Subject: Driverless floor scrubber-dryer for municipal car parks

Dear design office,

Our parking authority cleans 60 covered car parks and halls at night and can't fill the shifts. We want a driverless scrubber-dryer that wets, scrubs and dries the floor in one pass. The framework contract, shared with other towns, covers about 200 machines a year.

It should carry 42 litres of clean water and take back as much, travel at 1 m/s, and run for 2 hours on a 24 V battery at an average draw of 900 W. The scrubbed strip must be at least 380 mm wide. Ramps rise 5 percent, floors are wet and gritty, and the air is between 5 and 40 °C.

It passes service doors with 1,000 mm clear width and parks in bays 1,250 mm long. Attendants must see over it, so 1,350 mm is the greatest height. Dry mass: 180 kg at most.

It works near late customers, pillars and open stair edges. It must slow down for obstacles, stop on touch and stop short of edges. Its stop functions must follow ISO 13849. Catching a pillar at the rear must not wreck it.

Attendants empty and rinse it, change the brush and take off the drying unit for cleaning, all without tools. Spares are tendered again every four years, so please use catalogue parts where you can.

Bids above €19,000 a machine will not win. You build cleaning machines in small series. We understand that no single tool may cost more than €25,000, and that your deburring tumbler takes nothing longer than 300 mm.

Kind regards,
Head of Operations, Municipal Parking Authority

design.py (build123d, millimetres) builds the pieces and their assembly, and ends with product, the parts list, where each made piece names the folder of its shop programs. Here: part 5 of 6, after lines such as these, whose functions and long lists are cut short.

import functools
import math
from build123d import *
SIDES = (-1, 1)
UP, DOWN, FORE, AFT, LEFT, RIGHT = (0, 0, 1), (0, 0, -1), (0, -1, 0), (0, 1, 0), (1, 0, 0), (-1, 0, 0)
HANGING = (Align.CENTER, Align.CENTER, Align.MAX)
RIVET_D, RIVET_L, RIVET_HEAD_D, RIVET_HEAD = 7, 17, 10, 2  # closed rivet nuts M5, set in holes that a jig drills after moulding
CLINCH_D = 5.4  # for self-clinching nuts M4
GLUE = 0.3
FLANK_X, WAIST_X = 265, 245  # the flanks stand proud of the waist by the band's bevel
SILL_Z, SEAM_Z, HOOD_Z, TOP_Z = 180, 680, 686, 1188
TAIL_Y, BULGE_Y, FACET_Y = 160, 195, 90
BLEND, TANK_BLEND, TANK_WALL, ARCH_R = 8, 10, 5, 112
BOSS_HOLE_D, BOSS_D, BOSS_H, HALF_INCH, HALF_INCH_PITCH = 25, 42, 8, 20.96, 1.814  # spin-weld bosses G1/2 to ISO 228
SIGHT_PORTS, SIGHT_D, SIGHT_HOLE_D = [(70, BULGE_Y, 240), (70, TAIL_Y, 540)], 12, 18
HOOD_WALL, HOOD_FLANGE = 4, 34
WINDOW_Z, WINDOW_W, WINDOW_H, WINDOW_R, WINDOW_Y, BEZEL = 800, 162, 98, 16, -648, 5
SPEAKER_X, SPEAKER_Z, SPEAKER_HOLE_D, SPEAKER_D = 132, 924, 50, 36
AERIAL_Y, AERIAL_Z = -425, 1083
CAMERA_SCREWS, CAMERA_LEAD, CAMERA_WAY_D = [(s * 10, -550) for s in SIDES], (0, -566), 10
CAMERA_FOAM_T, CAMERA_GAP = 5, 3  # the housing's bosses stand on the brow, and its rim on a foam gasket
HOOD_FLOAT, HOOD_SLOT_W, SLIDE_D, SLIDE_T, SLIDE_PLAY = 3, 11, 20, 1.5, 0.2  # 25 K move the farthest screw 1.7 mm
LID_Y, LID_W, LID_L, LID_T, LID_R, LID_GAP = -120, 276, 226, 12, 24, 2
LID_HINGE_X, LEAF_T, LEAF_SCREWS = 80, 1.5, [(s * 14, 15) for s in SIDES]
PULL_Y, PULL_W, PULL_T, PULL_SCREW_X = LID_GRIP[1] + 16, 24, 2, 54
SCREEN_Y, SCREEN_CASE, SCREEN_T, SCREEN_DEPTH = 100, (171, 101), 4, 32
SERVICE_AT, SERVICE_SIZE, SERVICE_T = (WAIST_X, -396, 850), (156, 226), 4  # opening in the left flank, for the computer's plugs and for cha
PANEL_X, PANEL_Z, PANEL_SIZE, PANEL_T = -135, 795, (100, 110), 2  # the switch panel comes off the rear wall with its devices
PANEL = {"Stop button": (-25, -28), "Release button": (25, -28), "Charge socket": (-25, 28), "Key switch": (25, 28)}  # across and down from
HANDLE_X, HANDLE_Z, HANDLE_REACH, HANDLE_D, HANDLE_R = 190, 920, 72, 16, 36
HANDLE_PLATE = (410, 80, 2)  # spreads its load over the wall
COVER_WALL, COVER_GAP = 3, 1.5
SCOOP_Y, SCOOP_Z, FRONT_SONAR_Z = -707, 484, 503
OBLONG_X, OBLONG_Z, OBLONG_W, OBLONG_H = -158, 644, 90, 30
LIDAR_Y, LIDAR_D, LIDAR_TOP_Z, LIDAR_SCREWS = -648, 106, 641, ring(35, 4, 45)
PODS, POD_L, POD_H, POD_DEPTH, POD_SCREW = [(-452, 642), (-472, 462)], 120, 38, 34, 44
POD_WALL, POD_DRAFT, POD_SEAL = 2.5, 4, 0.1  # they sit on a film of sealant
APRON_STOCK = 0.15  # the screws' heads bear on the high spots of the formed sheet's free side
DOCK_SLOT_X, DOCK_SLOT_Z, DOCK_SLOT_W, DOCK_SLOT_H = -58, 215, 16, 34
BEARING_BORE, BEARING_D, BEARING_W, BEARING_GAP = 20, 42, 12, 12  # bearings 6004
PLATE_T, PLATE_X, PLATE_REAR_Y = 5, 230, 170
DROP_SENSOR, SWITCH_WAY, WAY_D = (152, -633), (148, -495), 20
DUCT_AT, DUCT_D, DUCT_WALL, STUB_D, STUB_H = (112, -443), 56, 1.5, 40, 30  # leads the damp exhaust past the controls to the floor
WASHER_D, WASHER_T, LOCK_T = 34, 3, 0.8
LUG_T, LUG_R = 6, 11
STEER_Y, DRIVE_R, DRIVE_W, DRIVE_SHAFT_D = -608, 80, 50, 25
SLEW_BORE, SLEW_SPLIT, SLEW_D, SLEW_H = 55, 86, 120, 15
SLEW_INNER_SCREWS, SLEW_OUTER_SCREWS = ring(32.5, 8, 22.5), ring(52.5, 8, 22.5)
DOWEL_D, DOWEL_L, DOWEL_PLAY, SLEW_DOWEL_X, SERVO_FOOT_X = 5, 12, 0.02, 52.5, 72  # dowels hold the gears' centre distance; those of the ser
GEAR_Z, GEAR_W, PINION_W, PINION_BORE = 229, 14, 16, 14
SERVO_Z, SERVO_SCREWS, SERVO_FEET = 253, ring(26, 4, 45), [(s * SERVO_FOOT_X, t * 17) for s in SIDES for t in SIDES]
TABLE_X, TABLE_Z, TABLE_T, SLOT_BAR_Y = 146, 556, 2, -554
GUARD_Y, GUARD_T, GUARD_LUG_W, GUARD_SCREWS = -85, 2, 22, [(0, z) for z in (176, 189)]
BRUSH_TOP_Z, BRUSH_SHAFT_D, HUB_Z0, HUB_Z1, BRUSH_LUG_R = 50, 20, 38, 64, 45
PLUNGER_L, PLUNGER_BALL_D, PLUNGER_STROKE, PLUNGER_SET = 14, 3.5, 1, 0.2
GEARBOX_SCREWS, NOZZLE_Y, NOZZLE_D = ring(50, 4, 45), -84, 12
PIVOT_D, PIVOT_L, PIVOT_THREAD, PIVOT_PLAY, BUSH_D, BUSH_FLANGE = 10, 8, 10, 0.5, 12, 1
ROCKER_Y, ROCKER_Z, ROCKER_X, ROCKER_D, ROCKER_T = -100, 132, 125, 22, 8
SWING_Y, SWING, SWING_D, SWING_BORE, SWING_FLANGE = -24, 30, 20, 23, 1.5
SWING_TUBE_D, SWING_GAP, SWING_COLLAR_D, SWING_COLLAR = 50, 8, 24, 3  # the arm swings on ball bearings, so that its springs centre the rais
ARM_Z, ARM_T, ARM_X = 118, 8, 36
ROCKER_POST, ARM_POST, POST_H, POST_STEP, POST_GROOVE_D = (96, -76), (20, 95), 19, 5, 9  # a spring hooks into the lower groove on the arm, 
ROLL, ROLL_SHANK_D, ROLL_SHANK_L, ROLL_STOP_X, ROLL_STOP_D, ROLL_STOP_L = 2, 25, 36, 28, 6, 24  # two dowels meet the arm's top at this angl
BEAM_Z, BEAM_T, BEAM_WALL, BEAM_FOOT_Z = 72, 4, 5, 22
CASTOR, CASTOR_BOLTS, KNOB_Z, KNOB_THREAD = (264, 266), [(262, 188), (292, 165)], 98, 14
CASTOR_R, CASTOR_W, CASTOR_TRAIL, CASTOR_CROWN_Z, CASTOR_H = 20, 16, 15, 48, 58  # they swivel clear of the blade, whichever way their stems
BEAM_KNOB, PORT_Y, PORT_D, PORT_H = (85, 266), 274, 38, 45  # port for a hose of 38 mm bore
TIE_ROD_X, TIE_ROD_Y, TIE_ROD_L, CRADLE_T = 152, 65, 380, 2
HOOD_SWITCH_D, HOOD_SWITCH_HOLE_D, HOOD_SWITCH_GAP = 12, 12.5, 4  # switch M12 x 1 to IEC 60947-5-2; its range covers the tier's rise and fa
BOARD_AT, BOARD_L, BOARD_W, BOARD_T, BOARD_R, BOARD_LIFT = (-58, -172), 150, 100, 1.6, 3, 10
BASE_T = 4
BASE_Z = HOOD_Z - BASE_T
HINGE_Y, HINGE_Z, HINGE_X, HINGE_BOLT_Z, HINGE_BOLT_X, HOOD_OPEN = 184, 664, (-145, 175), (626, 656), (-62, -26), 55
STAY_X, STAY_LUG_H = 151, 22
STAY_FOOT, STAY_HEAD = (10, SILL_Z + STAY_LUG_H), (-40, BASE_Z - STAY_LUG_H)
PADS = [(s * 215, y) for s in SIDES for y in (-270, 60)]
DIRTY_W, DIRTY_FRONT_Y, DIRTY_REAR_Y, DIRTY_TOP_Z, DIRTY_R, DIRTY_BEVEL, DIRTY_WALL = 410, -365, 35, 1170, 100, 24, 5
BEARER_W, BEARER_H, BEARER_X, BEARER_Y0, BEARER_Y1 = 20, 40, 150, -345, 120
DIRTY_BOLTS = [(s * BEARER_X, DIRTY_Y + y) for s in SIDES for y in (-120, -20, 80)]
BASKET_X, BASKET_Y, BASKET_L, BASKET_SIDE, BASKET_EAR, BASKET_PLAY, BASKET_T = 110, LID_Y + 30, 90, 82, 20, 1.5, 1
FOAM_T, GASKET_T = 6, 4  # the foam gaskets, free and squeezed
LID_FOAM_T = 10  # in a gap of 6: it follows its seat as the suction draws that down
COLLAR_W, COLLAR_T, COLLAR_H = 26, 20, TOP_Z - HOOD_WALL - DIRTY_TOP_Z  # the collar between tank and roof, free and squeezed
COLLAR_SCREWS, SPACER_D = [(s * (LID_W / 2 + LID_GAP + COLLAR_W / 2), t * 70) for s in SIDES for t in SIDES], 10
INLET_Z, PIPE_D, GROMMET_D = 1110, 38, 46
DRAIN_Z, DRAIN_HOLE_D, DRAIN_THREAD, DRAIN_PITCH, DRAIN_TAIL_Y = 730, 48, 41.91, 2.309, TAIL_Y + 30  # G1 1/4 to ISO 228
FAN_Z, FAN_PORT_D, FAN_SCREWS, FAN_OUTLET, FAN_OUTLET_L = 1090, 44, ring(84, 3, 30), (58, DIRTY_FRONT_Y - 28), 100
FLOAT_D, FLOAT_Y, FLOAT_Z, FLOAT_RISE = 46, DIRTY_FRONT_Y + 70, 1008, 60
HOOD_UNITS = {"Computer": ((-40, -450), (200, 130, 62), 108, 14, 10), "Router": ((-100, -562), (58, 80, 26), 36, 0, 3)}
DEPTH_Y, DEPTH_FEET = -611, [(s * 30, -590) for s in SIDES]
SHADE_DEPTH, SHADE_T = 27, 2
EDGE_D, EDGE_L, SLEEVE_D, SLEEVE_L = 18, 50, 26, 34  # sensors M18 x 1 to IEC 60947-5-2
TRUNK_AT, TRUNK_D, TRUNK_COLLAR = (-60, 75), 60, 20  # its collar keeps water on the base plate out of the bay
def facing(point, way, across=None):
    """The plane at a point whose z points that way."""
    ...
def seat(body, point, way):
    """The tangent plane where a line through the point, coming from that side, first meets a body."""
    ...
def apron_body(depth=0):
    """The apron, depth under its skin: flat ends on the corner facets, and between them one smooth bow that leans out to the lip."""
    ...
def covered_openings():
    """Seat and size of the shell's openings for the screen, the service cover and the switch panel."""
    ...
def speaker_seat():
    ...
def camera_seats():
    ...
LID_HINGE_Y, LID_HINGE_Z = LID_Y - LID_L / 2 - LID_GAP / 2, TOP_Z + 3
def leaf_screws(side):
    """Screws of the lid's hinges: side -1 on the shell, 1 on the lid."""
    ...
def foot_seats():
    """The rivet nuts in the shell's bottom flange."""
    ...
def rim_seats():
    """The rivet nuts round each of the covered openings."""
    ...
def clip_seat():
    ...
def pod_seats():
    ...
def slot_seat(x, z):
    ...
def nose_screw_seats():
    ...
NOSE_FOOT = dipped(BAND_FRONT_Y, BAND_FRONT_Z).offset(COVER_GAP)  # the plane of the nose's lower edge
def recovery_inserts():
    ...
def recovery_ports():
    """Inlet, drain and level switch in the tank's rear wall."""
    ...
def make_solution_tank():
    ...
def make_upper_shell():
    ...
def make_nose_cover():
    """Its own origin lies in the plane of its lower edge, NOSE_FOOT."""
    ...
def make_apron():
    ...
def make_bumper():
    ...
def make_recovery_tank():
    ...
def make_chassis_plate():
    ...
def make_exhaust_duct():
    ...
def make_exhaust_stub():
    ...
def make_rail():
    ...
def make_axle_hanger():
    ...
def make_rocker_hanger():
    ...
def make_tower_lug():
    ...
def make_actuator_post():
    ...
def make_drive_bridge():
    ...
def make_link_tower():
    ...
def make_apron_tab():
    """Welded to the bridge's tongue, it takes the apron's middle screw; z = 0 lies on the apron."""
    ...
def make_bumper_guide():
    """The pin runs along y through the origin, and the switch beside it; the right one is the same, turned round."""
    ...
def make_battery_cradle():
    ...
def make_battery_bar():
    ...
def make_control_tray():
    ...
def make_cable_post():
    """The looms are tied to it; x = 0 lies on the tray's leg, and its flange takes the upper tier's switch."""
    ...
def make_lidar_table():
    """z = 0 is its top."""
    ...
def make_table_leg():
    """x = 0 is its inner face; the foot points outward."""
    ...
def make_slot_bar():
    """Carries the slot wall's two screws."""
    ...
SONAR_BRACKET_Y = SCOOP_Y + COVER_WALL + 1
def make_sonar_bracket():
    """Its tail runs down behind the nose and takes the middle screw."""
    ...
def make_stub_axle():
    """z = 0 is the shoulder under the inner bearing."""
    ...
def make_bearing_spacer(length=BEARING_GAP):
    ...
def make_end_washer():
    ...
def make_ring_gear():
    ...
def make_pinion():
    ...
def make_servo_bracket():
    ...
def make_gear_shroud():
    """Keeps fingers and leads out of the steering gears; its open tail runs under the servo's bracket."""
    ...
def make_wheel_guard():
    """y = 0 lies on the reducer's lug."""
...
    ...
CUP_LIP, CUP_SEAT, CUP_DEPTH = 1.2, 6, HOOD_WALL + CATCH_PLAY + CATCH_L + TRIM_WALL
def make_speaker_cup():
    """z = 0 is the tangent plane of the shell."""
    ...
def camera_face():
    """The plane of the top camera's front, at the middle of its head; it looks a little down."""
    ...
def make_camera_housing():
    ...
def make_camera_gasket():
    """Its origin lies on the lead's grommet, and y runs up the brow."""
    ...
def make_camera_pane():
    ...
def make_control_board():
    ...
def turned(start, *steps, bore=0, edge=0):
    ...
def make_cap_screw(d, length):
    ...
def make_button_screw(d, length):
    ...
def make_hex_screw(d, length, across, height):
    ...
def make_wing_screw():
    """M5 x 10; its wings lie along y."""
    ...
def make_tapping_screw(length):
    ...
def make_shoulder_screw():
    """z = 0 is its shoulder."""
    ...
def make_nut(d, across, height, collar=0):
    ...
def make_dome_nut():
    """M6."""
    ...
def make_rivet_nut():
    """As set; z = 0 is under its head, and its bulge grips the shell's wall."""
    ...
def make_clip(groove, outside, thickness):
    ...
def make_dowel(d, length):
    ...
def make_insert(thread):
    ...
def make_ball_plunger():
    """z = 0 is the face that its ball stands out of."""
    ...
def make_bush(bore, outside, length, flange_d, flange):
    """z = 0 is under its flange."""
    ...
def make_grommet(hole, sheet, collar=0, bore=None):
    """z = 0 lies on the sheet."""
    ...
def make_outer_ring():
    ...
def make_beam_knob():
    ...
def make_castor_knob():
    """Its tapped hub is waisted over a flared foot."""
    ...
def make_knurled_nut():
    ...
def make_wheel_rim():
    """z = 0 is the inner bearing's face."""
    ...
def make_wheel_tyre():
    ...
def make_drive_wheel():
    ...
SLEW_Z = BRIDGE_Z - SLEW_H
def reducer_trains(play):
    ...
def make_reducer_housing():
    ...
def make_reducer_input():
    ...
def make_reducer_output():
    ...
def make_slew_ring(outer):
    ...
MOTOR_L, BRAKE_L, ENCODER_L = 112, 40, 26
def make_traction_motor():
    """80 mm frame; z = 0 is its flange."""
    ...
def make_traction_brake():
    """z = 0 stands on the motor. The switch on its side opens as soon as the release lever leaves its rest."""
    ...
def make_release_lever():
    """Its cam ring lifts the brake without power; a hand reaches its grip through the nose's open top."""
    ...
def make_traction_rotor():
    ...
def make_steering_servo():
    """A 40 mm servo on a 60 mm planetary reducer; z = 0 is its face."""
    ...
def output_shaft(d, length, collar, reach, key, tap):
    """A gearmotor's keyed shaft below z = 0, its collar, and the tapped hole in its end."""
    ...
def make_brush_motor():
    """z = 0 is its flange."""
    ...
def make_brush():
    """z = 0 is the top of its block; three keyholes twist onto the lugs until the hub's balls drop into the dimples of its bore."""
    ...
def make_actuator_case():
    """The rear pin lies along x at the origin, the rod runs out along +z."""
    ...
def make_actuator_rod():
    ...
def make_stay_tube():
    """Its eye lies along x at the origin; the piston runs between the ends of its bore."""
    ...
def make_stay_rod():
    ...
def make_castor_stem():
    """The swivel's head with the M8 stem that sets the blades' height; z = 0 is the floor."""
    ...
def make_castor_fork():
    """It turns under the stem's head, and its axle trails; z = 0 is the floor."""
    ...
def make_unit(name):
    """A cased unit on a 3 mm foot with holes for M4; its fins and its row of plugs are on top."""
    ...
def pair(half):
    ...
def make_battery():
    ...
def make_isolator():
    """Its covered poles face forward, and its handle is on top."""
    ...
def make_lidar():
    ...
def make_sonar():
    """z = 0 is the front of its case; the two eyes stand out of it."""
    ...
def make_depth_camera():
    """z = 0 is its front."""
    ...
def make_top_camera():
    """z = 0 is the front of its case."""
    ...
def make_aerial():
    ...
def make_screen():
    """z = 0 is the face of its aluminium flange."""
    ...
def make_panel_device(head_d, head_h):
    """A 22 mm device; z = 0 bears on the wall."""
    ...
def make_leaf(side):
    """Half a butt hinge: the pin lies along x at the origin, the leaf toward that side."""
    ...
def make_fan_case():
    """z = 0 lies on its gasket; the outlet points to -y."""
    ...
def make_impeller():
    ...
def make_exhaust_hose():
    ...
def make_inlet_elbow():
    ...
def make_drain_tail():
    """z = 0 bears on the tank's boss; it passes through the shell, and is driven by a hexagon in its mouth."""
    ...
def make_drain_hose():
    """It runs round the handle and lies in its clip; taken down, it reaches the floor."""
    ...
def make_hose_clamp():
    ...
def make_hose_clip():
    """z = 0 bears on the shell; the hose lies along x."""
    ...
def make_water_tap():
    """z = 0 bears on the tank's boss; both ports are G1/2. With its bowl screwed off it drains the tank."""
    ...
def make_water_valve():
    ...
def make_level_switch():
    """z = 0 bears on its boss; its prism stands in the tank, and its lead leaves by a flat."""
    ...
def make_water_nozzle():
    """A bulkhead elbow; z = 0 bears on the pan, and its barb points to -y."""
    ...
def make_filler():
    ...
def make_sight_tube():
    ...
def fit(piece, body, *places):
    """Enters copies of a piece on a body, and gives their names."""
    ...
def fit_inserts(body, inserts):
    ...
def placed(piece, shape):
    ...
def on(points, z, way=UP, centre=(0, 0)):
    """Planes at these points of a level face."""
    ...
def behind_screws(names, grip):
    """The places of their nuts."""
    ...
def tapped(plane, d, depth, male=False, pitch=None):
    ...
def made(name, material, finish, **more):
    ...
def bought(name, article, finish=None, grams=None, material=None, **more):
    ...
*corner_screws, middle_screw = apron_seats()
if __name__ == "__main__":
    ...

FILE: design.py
    front_sonar = fit("Sonar", "frame", facing((0, SONAR_BRACKET_Y + 2, FRONT_SONAR_Z), FORE))
    lidar = fit("Lidar", "frame", Pos(0, LIDAR_Y, TABLE_Z))
    lidar_screws = fit("Button screw M4x8", "frame", *on(LIDAR_SCREWS, TABLE_Z - TABLE_T, DOWN, (0, LIDAR_Y)))
    nose = fit("Nose cover", "frame", NOSE_FOOT)
    nose_screws = fit("Button screw M4x8", "frame", *nose_screw_seats())
    pod_planes = [plane.offset(POD_SEAL) for plane in pod_seats()]
    pods = fit("Sonar pod", "frame", *pod_planes)
    side_sonars = fit("Sonar", "frame", *[pod.offset(POD_DEPTH - POD_WALL) for pod in pod_planes])
    pod_screws = fit("Button screw M4x12", "frame", *[pod.location * Pos(s * POD_SCREW, 0, POD_WALL) for pod in pod_planes for s in SIDES])
    pod_nuts = fit("Lock nut M4", "frame", *[pod.location * Pos(s * POD_SCREW, 0, -COVER_WALL - POD_SEAL) * Rot(180, 0, 0) for pod in pod_planes for s in SIDES])
    oblong_seat = slot_seat(OBLONG_X, OBLONG_Z)
    oblong_pane = fit("Oblong pane", "frame", oblong_seat)
    side_camera = fit("Depth camera", "frame", oblong_seat.offset(-COVER_WALL - 0.1))
    camera_holder = fit("Camera holder", "frame", oblong_seat.offset(-COVER_WALL))
    lenses = fit("Right lens", "frame", lamp_plane(-1)) + fit("Left lens", "frame", lamp_plane(1))
    lamps = fit("Right lamp", "frame", lamp_plane(-1)) + fit("Left lamp", "frame", lamp_plane(1))
    apron = fit("Apron", "frame")
    apron_screws = fit("Button screw M5x12", "frame", *[plane.offset(APRON_STOCK) for plane in corner_screws]) + fit("Button screw M5x8", "frame", middle_screw.offset(APRON_STOCK))
    dock_seat = seat(apron_body(COVER_WALL), (DOCK_SLOT_X, 0, DOCK_SLOT_Z), FORE)
    dock_receiver = fit("Dock receiver", "frame", dock_seat.offset(-GLUE))

    # Upper tier
    HOOD = "upper tier"
    base = fit("Base plate", HOOD)
    bearers = fit("Tank bearer", HOOD, *[Pos(s * BEARER_X, BEARER_Y1, HOOD_Z + BEARER_H / 2) for s in SIDES])
    lug_x = [x + PIVOT_PLAY + BUSH_FLANGE for x in HINGE_X]
    hinge_lugs = fit("Hinge lug", HOOD, *[Pos(x + LUG_T / 2, HINGE_Y, HINGE_Z) for x in lug_x])
    hinge_bushes = fit("Pivot bush", HOOD, *[facing((x, HINGE_Y, HINGE_Z), RIGHT) for x in lug_x])
    hinge_pivots = fit("Shoulder screw", "frame", *[facing((x, HINGE_Y, HINGE_Z), LEFT) for x in HINGE_X])
    hinge_nuts = fit("Thin nut M8", "frame", *behind_screws(hinge_pivots, PLATE_T))
    STAYS = ("right stay", "left stay")
    stay_heads, stay_feet = ([facing((s * STAY_X, *end), (s, 0, 0)) for s in SIDES] for end in (STAY_HEAD, STAY_FOOT))
    stay_lugs = fit("Stay lug", HOOD, *[Pos(plane.offset(-(PIVOT_L + LUG_T) / 2).origin) for plane in stay_heads])
    foot_lugs = fit("Stay foot lug", "frame", *[Pos(plane.offset(-(PIVOT_L + LUG_T) / 2).origin) * Rot(180, 0, 0) for plane in stay_feet])
    foot_pivots, stay_pivots = (fit("Shoulder screw", body, *[plane.offset(-PIVOT_L / 2) for plane in ends]) for body, ends in (("frame", stay_feet), (HOOD, stay_heads)))
    stay_nuts = fit("Thin nut M8", HOOD, *behind_screws(stay_pivots, LUG_T))
    stay_lines = [facing(head.origin, foot.origin - head.origin) for head, foot in zip(stay_heads, stay_feet)]
    stays = [fit("Stay tube", body, line) + fit("Stay rod", f"{body} rod", line) for body, line in zip(STAYS, stay_lines)]
    pads = fit("Seam pad", HOOD, *on(PADS, BASE_Z))
    recovery = fit("Recovery tank", HOOD)
    recovery_nuts = fit_inserts(HOOD, recovery_inserts())
    recovery_washers = fit("Thick washer M6", HOOD, *on(DIRTY_BOLTS, BASE_Z, DOWN))
    recovery_screws = fit("Button screw M6x55", HOOD, *on(DIRTY_BOLTS, BASE_Z - WASHER_T, DOWN))
    inlet_port, drain_port, dirty_port = recovery_ports()
    dirty_boss = fit("Tank boss", HOOD, dirty_port) + fit("Drain boss", HOOD, drain_port)
    dirty_switch = fit("Level switch", HOOD, dirty_port.offset(BOSS_H))
    collar = fit("Mouth collar", HOOD, Pos(0, LID_Y, DIRTY_TOP_Z - (COLLAR_T - COLLAR_H) / 2))
    collar_spacers = fit("Collar spacer", HOOD, *on(COLLAR_SCREWS, DIRTY_TOP_Z, centre=(0, LID_Y)))
    collar_screws = fit("Button screw M5x30", HOOD, *on(COLLAR_SCREWS, TOP_Z, centre=(0, LID_Y)))
    grommets = fit("Pipe grommet", HOOD, inlet_port)
    cage = fit("Float cage", HOOD)
    ball = fit("Float ball", "float", Pos(0, FLOAT_Y, FLOAT_Z))
    cage_pin = fit("Cage pin", HOOD, facing((-CAGE_BORE / 2 - CAGE_WALL, FLOAT_Y, CAGE_PIN_Z), LEFT))
    fan_seat = facing((0, DIRTY_FRONT_Y, FAN_Z), FORE)
    fan_gasket = fit("Fan gasket", HOOD, fan_seat)
    fan = fit("Fan case", HOOD, fan_seat.offset(GASKET_T)) + fit("Fan impeller", "fan", fan_seat.offset(GASKET_T))
    fan_screws = fit("Cap screw M6x20", HOOD, *[facing((x, DIRTY_FRONT_Y - GASKET_T - 6, FAN_Z + z), FORE) for x, z in FAN_SCREWS])
    exhaust_hose = fit("Exhaust hose", HOOD)
    exhaust_stub = fit("Exhaust stub", HOOD, Pos(*DUCT_AT, HOOD_Z))
    duct_gasket = fit("Duct gasket", HOOD, *on([DUCT_AT], BASE_Z, DOWN))
    trunk_grommet = fit("Trunk grommet", HOOD, Pos(*TRUNK_AT, HOOD_Z))

    hood_units = [fit(name, HOOD, Pos(*at, HOOD_Z))[0] for name, (at, *_) in HOOD_UNITS.items()]
    depth_bracket = fit("Depth bracket", HOOD)
    base_fixings = fit("Button screw M4x8", HOOD, *on(base_screws(), HOOD_Z + 3))
    shade_seat = facing((0, DEPTH_Y, WINDOW_Z), FORE)
    shade = fit("Camera shade", HOOD, shade_seat)
    beams = [Plane(shade_seat.location * plane.location) for plane in edge_seats()]
    edge_sensors = fit("Edge sensor", HOOD, *[plane.offset(EDGE_L / 2) for plane in beams])
    edge_nuts = fit("Edge nut", HOOD, *[plane.location * Rot(turn, 0, 30) * Pos(0, 0, SLEEVE_L / 2) for plane in beams for turn in (0, 180)])
    front_camera = fit("Depth camera", HOOD, shade_seat.offset(SHADE_T + DEPTH_CAMERA[2]))
    depth_screws = fit("Button screw M4x12", HOOD, *[facing((s * DEPTH_SCREW_X, DEPTH_Y + 3, WINDOW_Z), AFT) for s in SIDES])
    shell = fit("Upper shell", HOOD)
    shell_nuts = fit("Rivet nut M5", HOOD, *foot_seats(), *[plane for planes in rim_seats() for plane in planes])
    slide_bushes = fit("Slide bush", HOOD, *[plane.offset(RIVET_HEAD) for plane in foot_seats()])
    shell_screws = fit("Button screw M5x16", HOOD, *[plane.offset(RIVET_HEAD + SLIDE_L + SLIDE_T) for plane in foot_seats()])
    bezel = fit("Window bezel", HOOD, PANE_SEAT)
    front_pane = fit("Front pane", HOOD, PANE_SEAT)
    speaker_plane = speaker_seat()
    speaker_cup = fit("Speaker cup", HOOD, speaker_plane)
    speaker = fit("Loudspeaker", HOOD, speaker_plane.offset(-CUP_SEAT))
    camera_lead = camera_seats()[2]
    camera_grommet = fit("Camera grommet", HOOD, camera_lead)
    camera_gasket = fit("Camera gasket", HOOD, camera_lead.offset((CAMERA_GAP - CAMERA_FOAM_T) / 2))
    camera_housing = fit("Camera housing", HOOD)
    top_camera = fit("Top camera", HOOD, camera_face().offset(-2 * PANE_T))
    camera_pane = fit("Camera pane", HOOD, camera_face())
    camera_screws = fit("Tapping screw 3.5x13", HOOD, *[facing(plane.offset(-HOOD_WALL).origin, -plane.z_dir) for plane in camera_seats()[:2]])
    aerials = fit("Aerial", HOOD, *[facing((s * (WAIST_X - HOOD_WALL), AERIAL_Y, AERIAL_Z), (-s, 0, 0), (0, -s, 0)) for s in SIDES])
    aerial_screws = fit("Button screw M4x12", HOOD, *[facing((s * WAIST_X, AERIAL_Y, AERIAL_Z), (s, 0, 0)) for s in SIDES])
    handle = fit("Handle", HOOD, Pos(0, TAIL_Y + WASHER_T, HANDLE_Z))
    handle_washers = fit("End washer", HOOD, *[facing((s * HANDLE_X, TAIL_Y, HANDLE_Z), AFT) for s in SIDES])
    handle_plate = fit("Handle plate", HOOD, facing((0, TAIL_Y - HOOD_WALL, HANDLE_Z), FORE))
    handle_screws = fit("Button screw M8x20", HOOD, *[facing((s * HANDLE_X, TAIL_Y - HOOD_WALL - HANDLE_PLATE[2], HANDLE_Z), FORE) for s in SIDES])
    openings, cover_walls = [plane for plane, _ in covered_openings()], (SCREEN_T, SERVICE_T, PANEL_T)
    screen_face, service_face, panel_face = (plane.offset(RIVET_HEAD + wall) for plane, wall in zip(openings, cover_walls))
    rim_gaskets = [fit(name, HOOD, plane)[0] for name, plane in zip(("Screen gasket", "Service gasket", "Panel gasket"), openings)]
    screen, service_cover, switch_panel = fit("Screen", HOOD, screen_face), fit("Service cover", HOOD, service_face), fit("Switch panel", HOOD, panel_face)
    cover_screws = fit("Button screw M5x16", HOOD, *[plane.offset(RIVET_HEAD + wall) for planes, wall in zip(rim_seats(), cover_walls) for plane in planes])
    roof_screws = fit("Button screw M4x12", HOOD, *on(leaf_screws(-1), TOP_Z + LEAF_T))
    roof_nuts = fit("Lock nut M4", HOOD, *behind_screws(roof_screws, LEAF_T + HOOD_WALL))
    device_seats = {name: panel_face.shift_origin(panel_face.from_local_coords(at)) for name, at in PANEL.items()}
    devices = [fit(name, HOOD, plane)[0] for name, plane in device_seats.items()]
    ring_nuts = fit("Ring nut", HOOD, *behind_screws(devices, PANEL_T))
    inlet = fit("Inlet elbow", HOOD, Pos(0, 0, INLET_Z))
    inlet_cuff = fit("Hose cuff", HOOD, facing((0, PORT_Y, INLET_Z - 55), DOWN))
    drain_tail = fit("Drain tail", HOOD, drain_port.offset(BOSS_H))
    drain = fit("Drain hose", HOOD)
    drain_clamp = fit("Hose clamp", HOOD, facing((0, TAIL_Y + 9, DRAIN_Z), AFT))
    hose_clip = fit("Hose clip", HOOD, clip_seat())
    clip_screw = fit("Button screw M4x12", HOOD, clip_seat().offset(2))
    clip_nut = fit("Lock nut M4", HOOD, *behind_screws(clip_screw, 2 + HOOD_WALL))
    basket = fit("Debris tray", HOOD, Pos(0, BASKET_Y, DIRTY_TOP_Z))
    lid_gasket = fit("Lid gasket", "lid", Pos(0, LID_Y, (DIRTY_TOP_Z + TOP_Z - LID_T - LID_FOAM_T) / 2))
    lid = fit("Tank lid", "lid", Pos(0, LID_Y, TOP_Z))
    knuckles = on(pair(LID_HINGE_X), LID_HINGE_Z, centre=(0, LID_HINGE_Y))
    fixed_leaves, lid_leaves = fit("Fixed leaf", HOOD, *knuckles), fit("Lid leaf", "lid", *knuckles)
    pull = fit("Lid pull", "lid", Pos(0, LID_Y + PULL_Y, TOP_Z))
    lid_screws = fit("Tapping screw 3.5x9.5", "lid", *on(leaf_screws(1), TOP_Z + LEAF_T), *on(pair(PULL_SCREW_X), TOP_Z + PULL_T, centre=(0, LID_Y + PULL_Y)))

    assembly = Compound(children=[
        *placed("Chassis plate", make_chassis_plate()),  # Chassis plate
        *placed("Rail", make_rail()),  # Rail
        *placed("Axle hanger", make_axle_hanger()),  # Axle hanger
        *placed("Rocker hanger", make_rocker_hanger()),  # Rocker hanger
        *placed("Bumper guide", make_bumper_guide()),  # Bumper guide
        *placed("Drive bridge", make_drive_bridge()),  # Drive bridge
        *placed("Apron tab", make_apron_tab()),  # Apron tab
        *placed("Link tower", make_link_tower()),  # Link tower
        *placed("Tower lug", make_tower_lug()),  # Tower lug
        *placed("Actuator post", make_actuator_post()),  # Actuator post
        *placed("Battery cradle", make_battery_cradle()),  # Battery cradle
        *placed("Exhaust duct", make_exhaust_duct()),  # Exhaust duct
        *placed("Stub axle", make_stub_axle()),  # Stub axle
        *placed("Bearing spacer", make_bearing_spacer()),  # Bearing spacer
        *placed("End washer", make_end_washer()),  # End washer
        *placed("Ring gear", make_ring_gear()),  # Ring gear
        *placed("Pinion", make_pinion()),  # Pinion
        *placed("Servo bracket", make_servo_bracket()),  # Servo bracket
        *placed("Gear shroud", make_gear_shroud()),  # Gear shroud
        *placed("Wheel guard", make_wheel_guard()),  # Wheel guard
        *placed("Deck pan", make_deck_pan()),  # Deck pan
        *placed("Splash skirt", make_splash_skirt()),  # Splash skirt
        *placed("Skirt strap", make_skirt_strap()),  # Skirt strap
        *placed("Motor plate", make_motor_plate()),  # Motor plate
        *placed("Mast cheek", make_mast_cheek()),  # Mast cheek
        *placed("Deck lug", make_deck_lug()),  # Deck lug
        *placed("Deck link", make_deck_link()),  # Deck link
        *placed("Brush hub", make_brush_hub()),  # Brush hub
        *placed("Actuator pin", make_actuator_pin()),  # Actuator pin
        *placed("Rocker shaft", make_rocker_shaft()),  # Rocker shaft
        *placed("Rocker plate", make_rocker_plate()),  # Rocker plate
        *placed("Rocker lever", make_rocker_lever()),  # Rocker lever
        *placed("Swing stop", make_swing_stop()),  # Swing stop
        *placed("Swing tube", make_swing_tube()),  # Swing tube
        *placed("Swing pin", make_swing_pin()),  # Swing pin
        *placed("Swing spacer", make_bearing_spacer(SWING_GAP)),  # Swing spacer
        *placed("Squeegee arm", make_squeegee_arm()),  # Squeegee arm
        *placed("Roll pin", make_roll_pin()),  # Roll pin
        *placed("Roll block", make_roll_block()),  # Roll block
        *placed("Beam carrier", make_beam_carrier()),  # Beam carrier
        *placed("Spring post", make_spring_post()),  # Spring post
        *placed("Centring spring", make_centring_spring()),  # Centring spring
        *placed("Beam plate", make_beam_plate()),  # Beam plate
        *placed("Castor bracket", make_castor_bracket()),  # Castor bracket
        *placed("Front wall", make_front_wall()),  # Front wall
        *placed("Rear wall", make_rear_wall()),  # Rear wall
        *placed("Front blade", make_front_blade()),  # Front blade
        *placed("Rear blade", make_rear_blade()),  # Rear blade
        *placed("Front strap", make_front_strap()),  # Front strap
        *placed("Rear strap", make_rear_strap()),  # Rear strap
        *placed("End flap", make_end_flap()),  # End flap
        *placed("Hose port", make_hose_port()),  # Hose port
        *placed("Roller stub", make_roller_stub()),  # Roller stub
        *placed("Guard roller", make_guard_roller()),  # Guard roller
        *placed("Bumper", make_bumper()),  # Bumper
        *placed("Bumper shoe", make_bumper_shoe()),  # Bumper shoe
        *placed("Bumper pin", make_bumper_pin()),  # Bumper pin
        *placed("Switch flag", make_switch_flag()),  # Switch flag
        *placed("Bumper spring", make_bumper_spring()),  # Bumper spring
        *placed("Battery bar", make_battery_bar()),  # Battery bar
        *placed("Control tray", make_control_tray()),  # Control tray
        *placed("Cable post", make_cable_post()),  # Cable post
        *placed("Control board", make_control_board()),  # Control board
        *placed("Solution tank", make_solution_tank()),  # Solution tank
        *placed("Hinge bracket", make_hinge_bracket()),  # Hinge bracket
        *placed("Lidar table", make_lidar_table()),  # Lidar table
        *placed("Table leg", make_table_leg()),  # Table leg
        *placed("Slot bar", make_slot_bar()),  # Slot bar
        *placed("Sonar bracket", make_sonar_bracket()),  # Sonar bracket
        *placed("Nose cover", make_nose_cover()),  # Nose cover
        *placed("Sonar pod", make_sonar_pod()),  # Sonar pod
        *placed("Oblong pane", make_oblong_pane()),  # Oblong pane
        *placed("Camera holder", make_camera_holder()),  # Camera holder
        *placed("Right lens", make_right_lens()),  # Right lens
        *placed("Left lens", make_left_lens()),  # Left lens
        *placed("Apron", make_apron()),  # Apron
        *placed("Base plate", make_base_plate()),  # Base plate
        *placed("Tank bearer", make_tank_bearer()),  # Tank bearer
        *placed("Hinge lug", make_hinge_lug()),  # Hinge lug
        *placed("Stay lug", make_stay_lug()),  # Stay lug
        *placed("Stay foot lug", make_stay_lug()),  # Stay foot lug
        *placed("Exhaust stub", make_exhaust_stub()),  # Exhaust stub
        *placed("Duct gasket", make_duct_gasket()),  # Duct gasket
        *placed("Recovery tank", make_recovery_tank()),  # Recovery tank
        *placed("Float cage", make_float_cage()),  # Float cage
        *placed("Fan gasket", make_fan_gasket()),  # Fan gasket
        *placed("Depth bracket", make_depth_bracket()),  # Depth bracket
        *placed("Camera shade", make_camera_shade()),  # Camera shade
        *placed("Upper shell", make_upper_shell()),  # Upper shell
        *placed("Slide bush", make_slide_bush()),  # Slide bush
        *placed("Service cover", make_service_cover()),  # Service cover
        *placed("Switch panel", make_switch_panel()),  # Switch panel
        *placed("Screen gasket", make_screen_gasket()),  # Screen gasket
        *placed("Service gasket", make_service_gasket()),  # Service gasket
        *placed("Panel gasket", make_panel_gasket()),  # Panel gasket
        *placed("Window bezel", make_window_bezel()),  # Window bezel
        *placed("Front pane", make_front_pane()),  # Front pane
        *placed("Speaker cup", make_speaker_cup()),  # Speaker cup
        *placed("Camera housing", make_camera_housing()),  # Camera housing
        *placed("Camera gasket", make_camera_gasket()),  # Camera gasket
        *placed("Camera pane", make_camera_pane()),  # Camera pane
        *placed("Handle", make_handle()),  # Handle
        *placed("Handle plate", make_handle_plate()),  # Handle plate
        *placed("Debris tray", make_debris_tray()),  # Debris tray
        *placed("Lid gasket", make_lid_gasket()),  # Lid gasket
        *placed("Tank lid", make_tank_lid()),  # Tank lid
        *placed("Lid pull", make_lid_pull()),  # Lid pull
        *placed("Mouth collar", make_mouth_collar()),  # Mouth collar
        *placed("Wheel rim", make_wheel_rim()),  # Wheel rim
        *placed("Wheel tyre", make_wheel_tyre()),  # Wheel tyre
        *placed("Bearing inner ring", turned(0, (27, BEARING_W), bore=BEARING_BORE)),  # Bearing inner ring
        *placed("Bearing outer ring", make_outer_ring()),  # Bearing outer ring
        *placed("Slewing outer ring", make_slew_ring(True)),  # Slewing outer ring
        *placed("Slewing inner ring", make_slew_ring(False)),  # Slewing inner ring
        *placed("Reducer housing", make_reducer_housing()),  # Reducer housing
        *placed("Reducer input", make_reducer_input()),  # Reducer input
        *placed("Reducer lay shaft", reducer_trains(0)[1]),  # Reducer lay shaft
        *placed("Reducer output", make_reducer_output()),  # Reducer output
        *placed("Drive wheel", make_drive_wheel()),  # Drive wheel
        *placed("Traction motor", make_traction_motor()),  # Traction motor
        *placed("Traction rotor", make_traction_rotor()),  # Traction rotor
        *placed("Traction brake", make_traction_brake()),  # Traction brake
        *placed("Release lever", make_release_lever()),  # Release lever
        *placed("Traction encoder", turned(0, (60, ENCODER_L), edge=2)),  # Traction encoder
        *placed("Steering servo", make_steering_servo()),  # Steering servo
        *placed("Steering shaft", output_shaft(PINION_BORE, PINION_W - 0.5, 17, 35, 5, 6)),  # Steering shaft
        *placed("Brush motor", make_brush_motor()),  # Brush motor
        *placed("Brush shaft", output_shaft(BRUSH_SHAFT_D, HUB_Z1 - HUB_Z0 - 0.5, 28, 53, 6, 8)),  # Brush shaft
        *placed("Disc brush", make_brush()),  # Disc brush
        *placed("Ball plunger", make_ball_plunger()),  # Ball plunger
        *placed("Chassis grommet", make_grommet(WAY_D, PLATE_T)),  # Chassis grommet
        *placed("Tray grommet", make_grommet(WAY_D, 2)),  # Tray grommet
        *placed("Trunk grommet", make_grommet(TRUNK_D, BASE_T, TRUNK_COLLAR)),  # Trunk grommet
        *placed("Camera grommet", make_grommet(CAMERA_WAY_D, HOOD_WALL, 3, 4)),  # Camera grommet
        *placed("Tie rod", turned(-TIE_ROD_L, (6, TIE_ROD_L), edge=0.6)),  # Tie rod
        *placed("Water nozzle", make_water_nozzle()),  # Water nozzle
        *placed("Nozzle nut", make_nut(NOZZLE_D, 17, 6)),  # Nozzle nut
        *placed("Actuator case", make_actuator_case()),  # Actuator case
        *placed("Actuator rod", make_actuator_rod()),  # Actuator rod
        *placed("Castor stem", make_castor_stem()),  # Castor stem
        *placed("Castor fork", make_castor_fork()),  # Castor fork
        *placed("Castor wheel", turned(-CASTOR_W / 2, (2 * CASTOR_R, CASTOR_W), bore=6.1, edge=1.5)),  # Castor wheel
        *placed("Castor knob", make_castor_knob()),  # Castor knob
        *placed("Castor nut", make_knurled_nut()),  # Castor nut
        *placed("Beam knob", make_beam_knob()),  # Beam knob
        *placed("Wing screw", make_wing_screw()),  # Wing screw
        *placed("Hose cuff", turned(0, (PIPE_D + 10, 55), bore=0.95 * PIPE_D)),  # Hose cuff
        *placed("Pivot bush", make_bush(PIVOT_D, BUSH_D, LUG_T, 18, BUSH_FLANGE)),  # Pivot bush
        *placed("Swing bush", make_bush(SWING_D, SWING_BORE, 10, 30, SWING_FLANGE)),  # Swing bush
        *placed("Shoulder screw", make_shoulder_screw()),  # Shoulder screw
        *placed("Proximity switch", turned(0, (8, 36), (6, 8))),  # Proximity switch
        *placed("Proximity switch M12", turned(0, (HOOD_SWITCH_D, 36), (6, 8))),  # Proximity switch M12
        *placed("Drop sensor", turned(0, (8, 36), (6, 8))),  # Drop sensor
        *placed("Edge sensor", turned(-EDGE_L, (EDGE_D, EDGE_L), edge=0.6)),  # Edge sensor
        *placed("Edge nut", make_nut(EDGE_D, 24, 4)),  # Edge nut
        *placed("Battery", make_battery()),  # Battery
        *placed("Isolator", make_isolator()),  # Isolator
        *placed("Traction drive", make_unit("Traction drive")),  # Traction drive
        *placed("Steering drive", make_unit("Steering drive")),  # Steering drive
        *placed("Motor controller", make_unit("Motor controller")),  # Motor controller
        *placed("Converter", make_unit("Converter")),  # Converter
        *placed("Bus bar", make_unit("Bus bar")),  # Bus bar
        *placed("Contactor", make_unit("Contactor 1")),  # Contactor
        *placed("Safety controller", make_unit("Safety controller")),  # Safety controller
        *placed("Main fuse", make_unit("Main fuse")),  # Main fuse
        *placed("Tank boss", turned(-TANK_WALL, (BOSS_HOLE_D, TANK_WALL), (BOSS_D, BOSS_H), bore=HALF_INCH)),  # Tank boss
        *placed("Level switch", make_level_switch()),  # Level switch
        *placed("Water tap", make_water_tap()),  # Water tap
        *placed("Water valve", make_water_valve()),  # Water valve
        *placed("Filler neck", make_filler()),  # Filler neck
        *placed("Sight tube", make_sight_tube()),  # Sight tube
        *placed("Lidar", make_lidar()),  # Lidar
        *placed("Sonar", make_sonar()),  # Sonar
        *placed("Depth camera", make_depth_camera()),  # Depth camera
        *placed("Top camera", make_top_camera()),  # Top camera
        *placed("Right lamp", lamp_layer(-1, 6, 0.1, 2)),  # Right lamp
        *placed("Left lamp", lamp_layer(1, 6, 0.1, 2)),  # Left lamp
        *placed("Dock receiver", Box(DOCK_SLOT_W + 10, DOCK_SLOT_H + 10, 8, align=HANGING)),  # Dock receiver
        *placed("Stay tube", make_stay_tube()),  # Stay tube
        *placed("Stay rod", make_stay_rod()),  # Stay rod
        *placed("Seam pad", Cylinder(10, BASE_Z - SEAM_Z, align=HANGING)),  # Seam pad
        *placed("Pipe grommet", turned(-9, (GROMMET_D, 9), (GROMMET_D + 10, 3), bore=0.96 * PIPE_D)),  # Pipe grommet
        *placed("Sight grommet", turned(-8, (SIGHT_HOLE_D, 8), (SIGHT_HOLE_D + 6, 2), bore=0.92 * SIGHT_D)),  # Sight grommet
        *placed("Float ball", Sphere(FLOAT_D / 2)),  # Float ball
        *placed("Cage pin", make_dowel(4, CAGE_BORE + 2 * CAGE_WALL)),  # Cage pin
        *placed("Fan case", make_fan_case()),  # Fan case
        *placed("Fan impeller", make_impeller()),  # Fan impeller
        *placed("Exhaust hose", make_exhaust_hose()),  # Exhaust hose
        *placed("Computer", make_unit("Computer")),  # Computer
        *placed("Router", make_unit("Router")),  # Router
        *placed("Aerial", make_aerial()),  # Aerial
        *placed("Loudspeaker", turned(-16, (SPEAKER_D, 16), edge=1)),  # Loudspeaker
        *placed("Screen", make_screen()),  # Screen
        *placed("Stop button", make_panel_device(40, 14)),  # Stop button
        *placed("Key switch", make_panel_device(24, 6)),  # Key switch
        *placed("Charge socket", make_panel_device(32, 8)),  # Charge socket
        *placed("Release button", make_panel_device(28, 4)),  # Release button
        *placed("Ring nut", make_nut(22, 27, 5)),  # Ring nut
        *placed("Inlet elbow", make_inlet_elbow()),  # Inlet elbow
        *placed("Drain hose", make_drain_hose()),  # Drain hose
        *placed("Drain boss", turned(-DIRTY_WALL, (DRAIN_HOLE_D, DIRTY_WALL), (DRAIN_HOLE_D + 11, BOSS_H), bore=DRAIN_THREAD)),  # Drain boss
        *placed("Drain tail", make_drain_tail()),  # Drain tail
        *placed("Hose clamp", make_hose_clamp()),  # Hose clamp
        *placed("Hose clip", make_hose_clip()),  # Hose clip
        *placed("Collar spacer", turned(0, (SPACER_D, COLLAR_H), bore=5.3)),  # Collar spacer
        *placed("Fixed leaf", make_leaf(-1)),  # Fixed leaf
        *placed("Lid leaf", make_leaf(1)),  # Lid leaf
        *placed("Insert M5", make_insert(5)),  # Insert M5
        *placed("Insert M6", make_insert(6)),  # Insert M6
        *placed("Insert M8", make_insert(8)),  # Insert M8
        *placed("Standoff", turned(0, (4.2, BOARD_LIFT), bore=3)),  # Standoff
        *placed("Rivet nut M5", make_rivet_nut()),  # Rivet nut M5
        *placed("Washer M8", turned(0, (16, 1.6), bore=8.4)),  # Washer M8
        *placed("Stainless washer M8", turned(0, (16, 1.6), bore=8.4)),  # Stainless washer M8
        *placed("Lock washer M8", turned(0, (15, LOCK_T), bore=8.4)),  # Lock washer M8
        *placed("Lock washer M6", turned(0, (11, LOCK_T), bore=6.4)),  # Lock washer M6
        *placed("Clinch nut M4", turned(-0.9, (CLINCH_D, 0.9), (7.9, 2), bore=4)),  # Clinch nut M4
        *placed("Wide washer M6", turned(0, (18, 1.6), bore=6.4)),  # Wide washer M6
        *placed("Roller washer", turned(0, (18, 1.6), bore=6.4)),  # Roller washer
        *placed("Thick washer M6", turned(0, (17, WASHER_T), bore=6.4)),  # Thick washer M6
        *placed("Lock nut M16", make_nut(16, 24, 14.8, 4.8)),  # Lock nut M16
        *placed("Lock nut M6", make_nut(6, 10, 5.2, 1.8)),  # Lock nut M6
        *placed("Lock nut M4", make_nut(4, 7, 3.2, 1.8)),  # Lock nut M4
        *placed("Sensor nut", make_nut(8, 13, 4)),  # Sensor nut
        *placed("Sensor nut M12", make_nut(HOOD_SWITCH_D, 17, 4)),  # Sensor nut M12
        *placed("Thin nut M8", make_nut(8, 13, 4)),  # Thin nut M8
        *placed("Nut M8", make_nut(8, 13, 6.8)),  # Nut M8
        *placed("Dome nut M6", make_dome_nut()),  # Dome nut M6
        *placed("Clip 6", make_clip(6, 12, 0.7)),  # Clip 6
        *placed("Clip 12", make_clip(12, 23, 1.3)),  # Clip 12
        *placed("Button screw M3x6", make_button_screw(3, 6)),  # Button screw M3x6
        *placed("Button screw M4x8", make_button_screw(4, 8)),  # Button screw M4x8
        *placed("Button screw M4x12", make_button_screw(4, 12)),  # Button screw M4x12
        *placed("Button screw M5x8", make_button_screw(5, 8)),  # Button screw M5x8
        *placed("Button screw M5x10", make_button_screw(5, 10)),  # Button screw M5x10
        *placed("Button screw M5x12", make_button_screw(5, 12)),  # Button screw M5x12
        *placed("Button screw M5x16", make_button_screw(5, 16)),  # Button screw M5x16
        *placed("Button screw M5x30", make_button_screw(5, 30)),  # Button screw M5x30
        *placed("Button screw M6x12", make_button_screw(6, 12)),  # Button screw M6x12
        *placed("Button screw M6x16", make_button_screw(6, 16)),  # Button screw M6x16
        *placed("Button screw M6x55", make_button_screw(6, 55)),  # Button screw M6x55
        *placed("Button screw M8x16", make_button_screw(8, 16)),  # Button screw M8x16
        *placed("Button screw M8x20", make_button_screw(8, 20)),  # Button screw M8x20
        *placed("Cap screw M5x16", make_cap_screw(5, 16)),  # Cap screw M5x16
        *placed("Cap screw M5x40", make_cap_screw(5, 40)),  # Cap screw M5x40
        *placed("Cap screw M6x10", make_cap_screw(6, 10)),  # Cap screw M6x10
        *placed("Cap screw M6x20", make_cap_screw(6, 20)),  # Cap screw M6x20
        *placed("Hex screw M8x20", make_hex_screw(8, 20, 13, 5.3)),  # Hex screw M8x20

        *placed("Dowel 5x12", make_dowel(DOWEL_D, DOWEL_L)),  # Dowel 5x12
        *placed("Dowel 6x16", make_dowel(6, 16)),  # Dowel 6x16
        *placed("Dowel 6x24", make_dowel(ROLL_STOP_D, ROLL_STOP_L)),  # Dowel 6x24
        *placed("Dowel 10x18", make_dowel(10, 18)),  # Dowel 10x18
        *placed("Tapping screw 3.5x9.5", make_tapping_screw(9.5)),  # Tapping screw 3.5x9.5
        *placed("Tapping screw 3.5x13", make_tapping_screw(13)),  # Tapping screw 3.5x13
    ])

    STEEL, BAR, STAINLESS, TURNED_STAINLESS, ACETAL = "mild steel S235", "free-cutting steel 11SMnPb30", "stainless steel 304", "stainless steel 303", "acetal (POM)"
    WHITE, BLACK, SMOKED, OPAL, RUBBER = "#f6f4f6 plastic", "black plastic", "#161214 plastic", "#e4f2ff plastic", "black rubber"
    TINTED = "#161214 clear"
    FRAME, DARK, ZINC, BRIGHT = "#77797a paint", "#1e1e20 paint", "zinc steel", "stainless steel"
    REAR_WHEEL = "wheel 200 x 45, rubber on nylon, for two bearings 6004"
    SLEWING_RING = "crossed roller slewing bearing 55 x 120 x 15, with dowel hole and slot"
    REDUCER = "helical-bevel wheel gearbox 25:1, sealed"
    TRACTION_MOTOR = "brushless servo motor 24 V 400 W 3000 rpm with spring-applied brake, its latching release lever with position switch, and safety encoder"
    STEERING_SERVO = "servo motor 24 V 100 W with absolute encoder and planetary reducer 40:1"
    BRUSH_MOTOR = "DC motor 24 V 450 W with 20:1 gearbox, 150 rpm"
    ACTUATOR = "self-locking linear actuator 24 V 40 W 750 N, 75 mm stroke, with long clevis and adjustable end switches"
    FAN = "brushless bypass vacuum motor 24 V 400 W with its fan, 145 mm, 1100 mm of water"
    GAS_SPRING = "gas spring 200 N with oil holding valve, which yields at 680 N of closing force, and inside lock at full stroke"
    PANEL_THREAD = [tapped(Plane.XY, 22, 20, True, 1)]
    PIPE_THREAD = tapped(Plane.XY, HALF_INCH, 12, True, HALF_INCH_PITCH)
    CASTOR_UNIT = "stainless swivel castor 40 mm with M8 stem"

    pieces = {
        **made("Chassis plate", STEEL, FRAME),
        **made("Rail", STEEL, FRAME),
        **made("Axle hanger", STEEL, FRAME),
        **made("Rocker hanger", STEEL, FRAME),
        **made("Bumper guide", STEEL, FRAME),
        **made("Drive bridge", STEEL, FRAME),
        **made("Apron tab", STEEL, FRAME),
        **made("Link tower", STEEL, FRAME),
        **made("Tower lug", STEEL, FRAME),
        **made("Actuator post", STEEL, FRAME),
        **made("Battery cradle", STEEL, FRAME),
        **made("Exhaust duct", STEEL, FRAME),
        **made("Stub axle", "steel C45", ZINC),
        **made("Bearing spacer", BAR, ZINC),
        **made("End washer", STAINLESS, BRIGHT),
        **made("Ring gear", "steel C45", "blackened steel"),
        **made("Pinion", "alloy steel 42CrMo4", "blackened steel"),
        **made("Servo bracket", STEEL, ZINC),
        **made("Gear shroud", "PA12", BLACK),
        **made("Wheel guard", STEEL, ZINC),
        **made("Deck pan", "steel DC01", DARK),
        **made("Splash skirt", "rubber EPDM", RUBBER),
        **made("Skirt strap", STEEL, DARK),
        **made("Motor plate", STEEL, DARK),
        **made("Mast cheek", STEEL, DARK),
        **made("Deck lug", STEEL, DARK),
        **made("Deck link", STEEL, ZINC),
        **made("Brush hub", "aluminium 6061-T6", "aluminium"),
        **made("Actuator pin", TURNED_STAINLESS, BRIGHT),
        **made("Rocker shaft", STEEL, DARK),
        **made("Rocker plate", STEEL, DARK, threads=[tapped(plane, 8, ROCKER_T) for plane in on(pair(ROCKER_POST[0]), ROCKER_T / 2, centre=(0, ROCKER_POST[1] - SWING_Y))]),
        **made("Rocker lever", STEEL, DARK),
        **made("Swing stop", STEEL, DARK),
        **made("Swing tube", STEEL, DARK),
        **made("Swing pin", STAINLESS, BRIGHT),
        **made("Swing spacer", BAR, ZINC),
        **made("Squeegee arm", STAINLESS, BRIGHT, threads=[tapped(plane, 8, ARM_T) for plane in on(pair(ARM_POST[0]), ARM_Z, centre=(0, ARM_POST[1] - SWING_Y))]),
        **made("Roll pin", STAINLESS, BRIGHT),
        **made("Roll block", "aluminium 6061-T6", "aluminium"),
        **made("Beam carrier", STAINLESS, BRIGHT),
        **made("Spring post", TURNED_STAINLESS, BRIGHT, threads=[tapped(Plane.XY, 8, 8, male=True)]),
        **made("Centring spring", STAINLESS, BRIGHT),
        **made("Beam plate", STAINLESS, BRIGHT),
        **made("Castor bracket", STAINLESS, BRIGHT, threads=[tapped(facing((*CASTOR, BEAM_T / 2), UP), 8, BEAM_T)]),
        **made("Front wall", STAINLESS, BRIGHT),
        **made("Rear wall", STAINLESS, BRIGHT),
        **made("Front blade", "rubber NR", RUBBER),
        **made("Rear blade", "rubber NR", RUBBER),
        **made("Front strap", STAINLESS, BRIGHT),
        **made("Rear strap", STAINLESS, BRIGHT),
        **made("End flap", "rubber NR", RUBBER),
        **made("Hose port", STAINLESS, BRIGHT),
        **made("Roller stub", STAINLESS, BRIGHT),
        **made("Guard roller", ACETAL, "#dcd8e0 plastic"),
        **made("Bumper", "HDPE", WHITE),
        **made("Bumper shoe", STAINLESS, BRIGHT),
        **made("Bumper pin", STAINLESS, BRIGHT),
        **made("Switch flag", STEEL, ZINC),
        **made("Bumper spring", STAINLESS, BRIGHT),
        **made("Battery bar", STEEL, ZINC),
        **made("Control tray", STEEL, ZINC),
        **made("Cable post", STEEL, ZINC),
        **made("Control board", "FR4", "green plastic"),
        **made("Solution tank", "HDPE", WHITE),
        **made("Hinge bracket", STAINLESS, BRIGHT),
        **made("Lidar table", STEEL, DARK),
        **made("Table leg", STEEL, DARK),
        **made("Slot bar", STEEL, DARK),
        **made("Sonar bracket", STEEL, DARK),
        **made("Nose cover", "ABS", WHITE),
        **made("Sonar pod", "ABS", WHITE),
        **made("Oblong pane", "acrylic", TINTED),
        **made("Camera holder", "PA12", BLACK),
        **made("Right lens", "acrylic", OPAL),
        **made("Left lens", "acrylic", OPAL),
        **made("Apron", "ABS", WHITE),
        **made("Base plate", STEEL, DARK),
        **made("Tank bearer", STEEL, DARK),
        **made("Hinge lug", STEEL, DARK),
        **made("Stay lug", STEEL, DARK),
        **made("Stay foot lug", STEEL, FRAME, folder="stay_lug"),
        **made("Exhaust stub", STEEL, DARK),
        **made("Duct gasket", "foam", RUBBER),
        **made("Recovery tank", "HDPE", "grey plastic"),
        **made("Float cage", "PA12", "grey plastic"),
        **made("Fan gasket", "foam", RUBBER),
        **made("Depth bracket", STEEL, DARK),
        **made("Camera shade", "PA12", BLACK),
        **made("Upper shell", "HDPE", WHITE),
        **made("Slide bush", TURNED_STAINLESS, BRIGHT),
        **made("Service cover", "ABS", WHITE),
        **made("Switch panel", STAINLESS, BRIGHT),
        **made("Screen gasket", "foam", RUBBER),
        **made("Service gasket", "foam", RUBBER),
        **made("Panel gasket", "foam", RUBBER),
        **made("Window bezel", "ABS", WHITE),
        **made("Front pane", "acrylic", TINTED),
        **made("Speaker cup", "ABS", WHITE),
        **made("Camera housing", "PA12", "#2a2a2e plastic"),
        **made("Camera gasket", "foam", RUBBER),
        **made("Camera pane", "acrylic", TINTED),
        **made("Handle", "aluminium 6061-T4", DARK),
        **made("Handle plate", STEEL, ZINC),
        **made("Debris tray", STAINLESS, BRIGHT),
        **made("Lid gasket", "foam", RUBBER),
        **made("Tank lid", "ABS", WHITE),
        **made("Lid pull", STAINLESS, BRIGHT),
        **made("Mouth collar", "foam", RUBBER),
        **bought("Wheel rim", REAR_WHEEL, BLACK, 650, "PA6"),
        **bought("Wheel tyre", REAR_WHEEL, "#303032 rubber", 620, "rubber"),
        **bought("Bearing inner ring", "BEARING 6004"),
        **bought("Bearing outer ring", "BEARING 6004"),
        **bought("Slewing outer ring", SLEWING_RING, "steel", 620, threads=[tapped(plane, 5, SLEW_H) for plane in on(SLEW_OUTER_SCREWS, SLEW_H)]),
        **bought("Slewing inner ring", SLEWING_RING, "steel", 380),
        **bought("Reducer housing", REDUCER, DARK, 3400, "cast iron", threads=[*[tapped(plane, 5, 11) for plane in on(SLEW_INNER_SCREWS, SLEW_Z)], *[tapped(facing((x, GUARD_Y, z), FORE), 5, 12) for x, z in GUARD_SCREWS]]),
        **bought("Reducer input", REDUCER, "steel", 210),
        **bought("Reducer lay shaft", REDUCER, "steel", 450),
        **bought("Reducer output", REDUCER, "steel", 650, threads=[tapped(facing((1 - DRIVE_W / 2, 0, DRIVE_R), RIGHT), 8, 20)]),
        **bought("Drive wheel", "drive wheel 160 x 50, polyurethane on iron, 25 mm keyed bore", "#202022 rubber", 3200, "cast iron"),
        **bought("Traction motor", TRACTION_MOTOR, DARK, 2100, "aluminium"),
        **bought("Traction rotor", TRACTION_MOTOR, "steel", 800),
        **bought("Traction brake", TRACTION_MOTOR, "steel", 700),
        **bought("Release lever", TRACTION_MOTOR, "red paint", 130, "steel"),
        **bought("Traction encoder", TRACTION_MOTOR, BLACK, 120),
        **bought("Steering servo", STEERING_SERVO, DARK, 1500, "aluminium", threads=[tapped(plane, 5, 10) for plane in on(SERVO_SCREWS, 0, DOWN)]),
        **bought("Steering shaft", STEERING_SERVO, "steel", 90, threads=[tapped(facing((0, 0, 0.5 - PINION_W), DOWN), 6, 13)]),
        **bought("Brush motor", BRUSH_MOTOR, DARK, 9500, "steel", threads=[tapped(plane, 8, 18) for plane in on(GEARBOX_SCREWS, 0, DOWN)]),
        **bought("Brush shaft", BRUSH_MOTOR, "steel", 330, threads=[tapped(facing((0, 0, HUB_Z0 - HUB_Z1 + 0.5), DOWN), 8, 18)]),
        **bought("Disc brush", "disc scrubbing brush 430 mm, polypropylene, three-lug drive with detent dimples", BLACK, 2400, "PP"),
        **bought("Ball plunger", "spring ball plunger M6 x 14, stainless, 19 to 28 N", BRIGHT, 2, STAINLESS, threads=[tapped(Plane.XY, 6, PLUNGER_L, male=True)]),
        **bought("Chassis grommet", "cable grommet 20 x 5", RUBBER, 2, "rubber EPDM"),
        **bought("Tray grommet", "cable grommet 20 x 2", RUBBER, 2, "rubber EPDM"),
        **bought("Trunk grommet", "sleeved cable grommet 60 x 4", RUBBER, 18, "rubber EPDM"),
        **bought("Camera grommet", "sealing grommet 10 x 4 for a 4 mm lead, IP67", RUBBER, 1, "rubber EPDM"),
        **bought("Tie rod", f"ROD M6x{TIE_ROD_L}"),
        **bought("Water nozzle", "bulkhead elbow M12 x 1 with barb for 8 mm tube", BLACK, 6, "PA6", threads=[tapped(Plane.XY, NOZZLE_D, 10, True, 1)]),
        **bought("Nozzle nut", "panel nut M12 x 1", BLACK, 1, "PA6", threads=[tapped(facing((0, 0, 0), DOWN), NOZZLE_D, 6, pitch=1)]),
        **bought("Actuator case", ACTUATOR, "aluminium", 850, "aluminium"),
        **bought("Actuator rod", ACTUATOR, BRIGHT, 200),
        **bought("Castor stem", CASTOR_UNIT, BRIGHT, 55, STAINLESS, threads=[tapped(Plane.XY.offset(KNOB_Z + KNOB_THREAD), 8, KNOB_Z + KNOB_THREAD - CASTOR_H, male=True)]),
        **bought("Castor fork", CASTOR_UNIT, BRIGHT, 38, STAINLESS),
        **bought("Castor wheel", CASTOR_UNIT, "grey plastic", 24, "TPU"),
        **bought("Castor knob", "star knob 40 mm, M8 female", BLACK, 24, "PA6", threads=[tapped(facing((0, 0, 0), DOWN), 8, KNOB_THREAD + 1)]),
        **bought("Castor nut", "flat knurled nut M8, 30 x 8, stainless", BRIGHT, 34, STAINLESS, threads=[tapped(facing((0, 0, 0), DOWN), 8, 8)]),
        **bought("Beam knob", "star knob 40 mm with stainless stud M8 x 20", BLACK, 30, "PA6", threads=[tapped(Plane.XY, 8, 20, male=True)]),
        **bought("Wing screw", "wing knob 30 mm with stainless stud M5 x 10", BLACK, 7, "PA6", threads=[tapped(Plane.XY, 5, 10, male=True)]),
        **bought("Hose cuff", "hose cuff 38 mm", RUBBER, 45, "rubber"),
        **bought("Pivot bush", "flanged polymer bush 10 x 12 x 7", "#c8b878 plastic", 1, ACETAL),
        **bought("Swing bush", "flanged polymer bush 20 x 23 x 11.5", "#c8b878 plastic", 3, ACETAL),
        **bought("Shoulder screw", "shoulder screw 10 x 8, M8 x 10", BRIGHT, 18, STAINLESS, threads=[tapped(Plane.XY, 8, PIVOT_THREAD, male=True)]),
        **bought("Proximity switch", "inductive proximity switch M8 x 1, 24 V, range 4 mm", "brass", 20, threads=[tapped(facing((0, 0, 36), UP), 8, 36, True, 1)]),
        **bought("Proximity switch M12", "inductive proximity switch M12 x 1, 24 V, range 8 mm", "brass", 30, threads=[tapped(facing((0, 0, 36), UP), HOOD_SWITCH_D, 36, True, 1)]),
        **bought("Sensor nut M12", "thin panel nut M12 x 1, stainless", BRIGHT, 4, STAINLESS, threads=[tapped(facing((0, 0, 0), DOWN), HOOD_SWITCH_D, 4, pitch=1)]),
        **bought("Drop sensor", "infrared drop sensor M8 x 1, 24 V 0.5 W", "brass", 20, threads=[tapped(facing((0, 0, 36), UP), 8, 36, True, 1)]),
        **bought("Edge sensor", "infrared time-of-flight sensor M18 x 1, range 2 m, 24 V 1 W", BRIGHT, 45, threads=[tapped(Plane.XY, EDGE_D, EDGE_L, True, 1)]),
        **bought("Edge nut", "panel nut M18 x 1", BRIGHT, 6, STAINLESS, threads=[tapped(facing((0, 0, 0), DOWN), EDGE_D, 4, pitch=1)]),
        **bought("Battery", "lithium iron phosphate battery 24 V 100 Ah with protection, thermistor and terminal covers", "#24407a paint", 25000, "steel"),
        **bought("Isolator", "battery isolator 48 V 150 A with lockable handle and terminal covers", "red plastic", 190, "PA6"),
        **bought("Traction drive", "controller 24 V 25 A, 50 A peak, CAN, with brake output, safe stop inputs and encoder echo", DARK, 450, "aluminium"),
        **bought("Steering drive", "controller 24 V 8 A, 20 A peak, CAN", DARK, 300, "aluminium"),
        **bought("Motor controller", "two-channel motor controller 24 V 2 x 40 A with current sensing, CAN", "aluminium", 600, "aluminium"),
        **bought("Converter", "isolated converter 24 V to 12 V 10 A, fused, with remote on", "aluminium", 400, "aluminium"),
        **bought("Bus bar", "covered bus bar 100 A, three rails, with branch fuses", BLACK, 380, "PA6"),
        **bought("Contactor", "contactor 100 A with mirror contact, coil 24 V 6 W", BLACK, 400, "PA6"),
        **bought("Safety controller", "two-channel safety controller 24 V 3 W to ISO 13849, 20 inputs, with speed, direction and contactor monitoring", "yellow plastic", 220, "PA6"),
        **bought("Main fuse", "fuse 80 A in its holder", BLACK, 90, "PA6"),
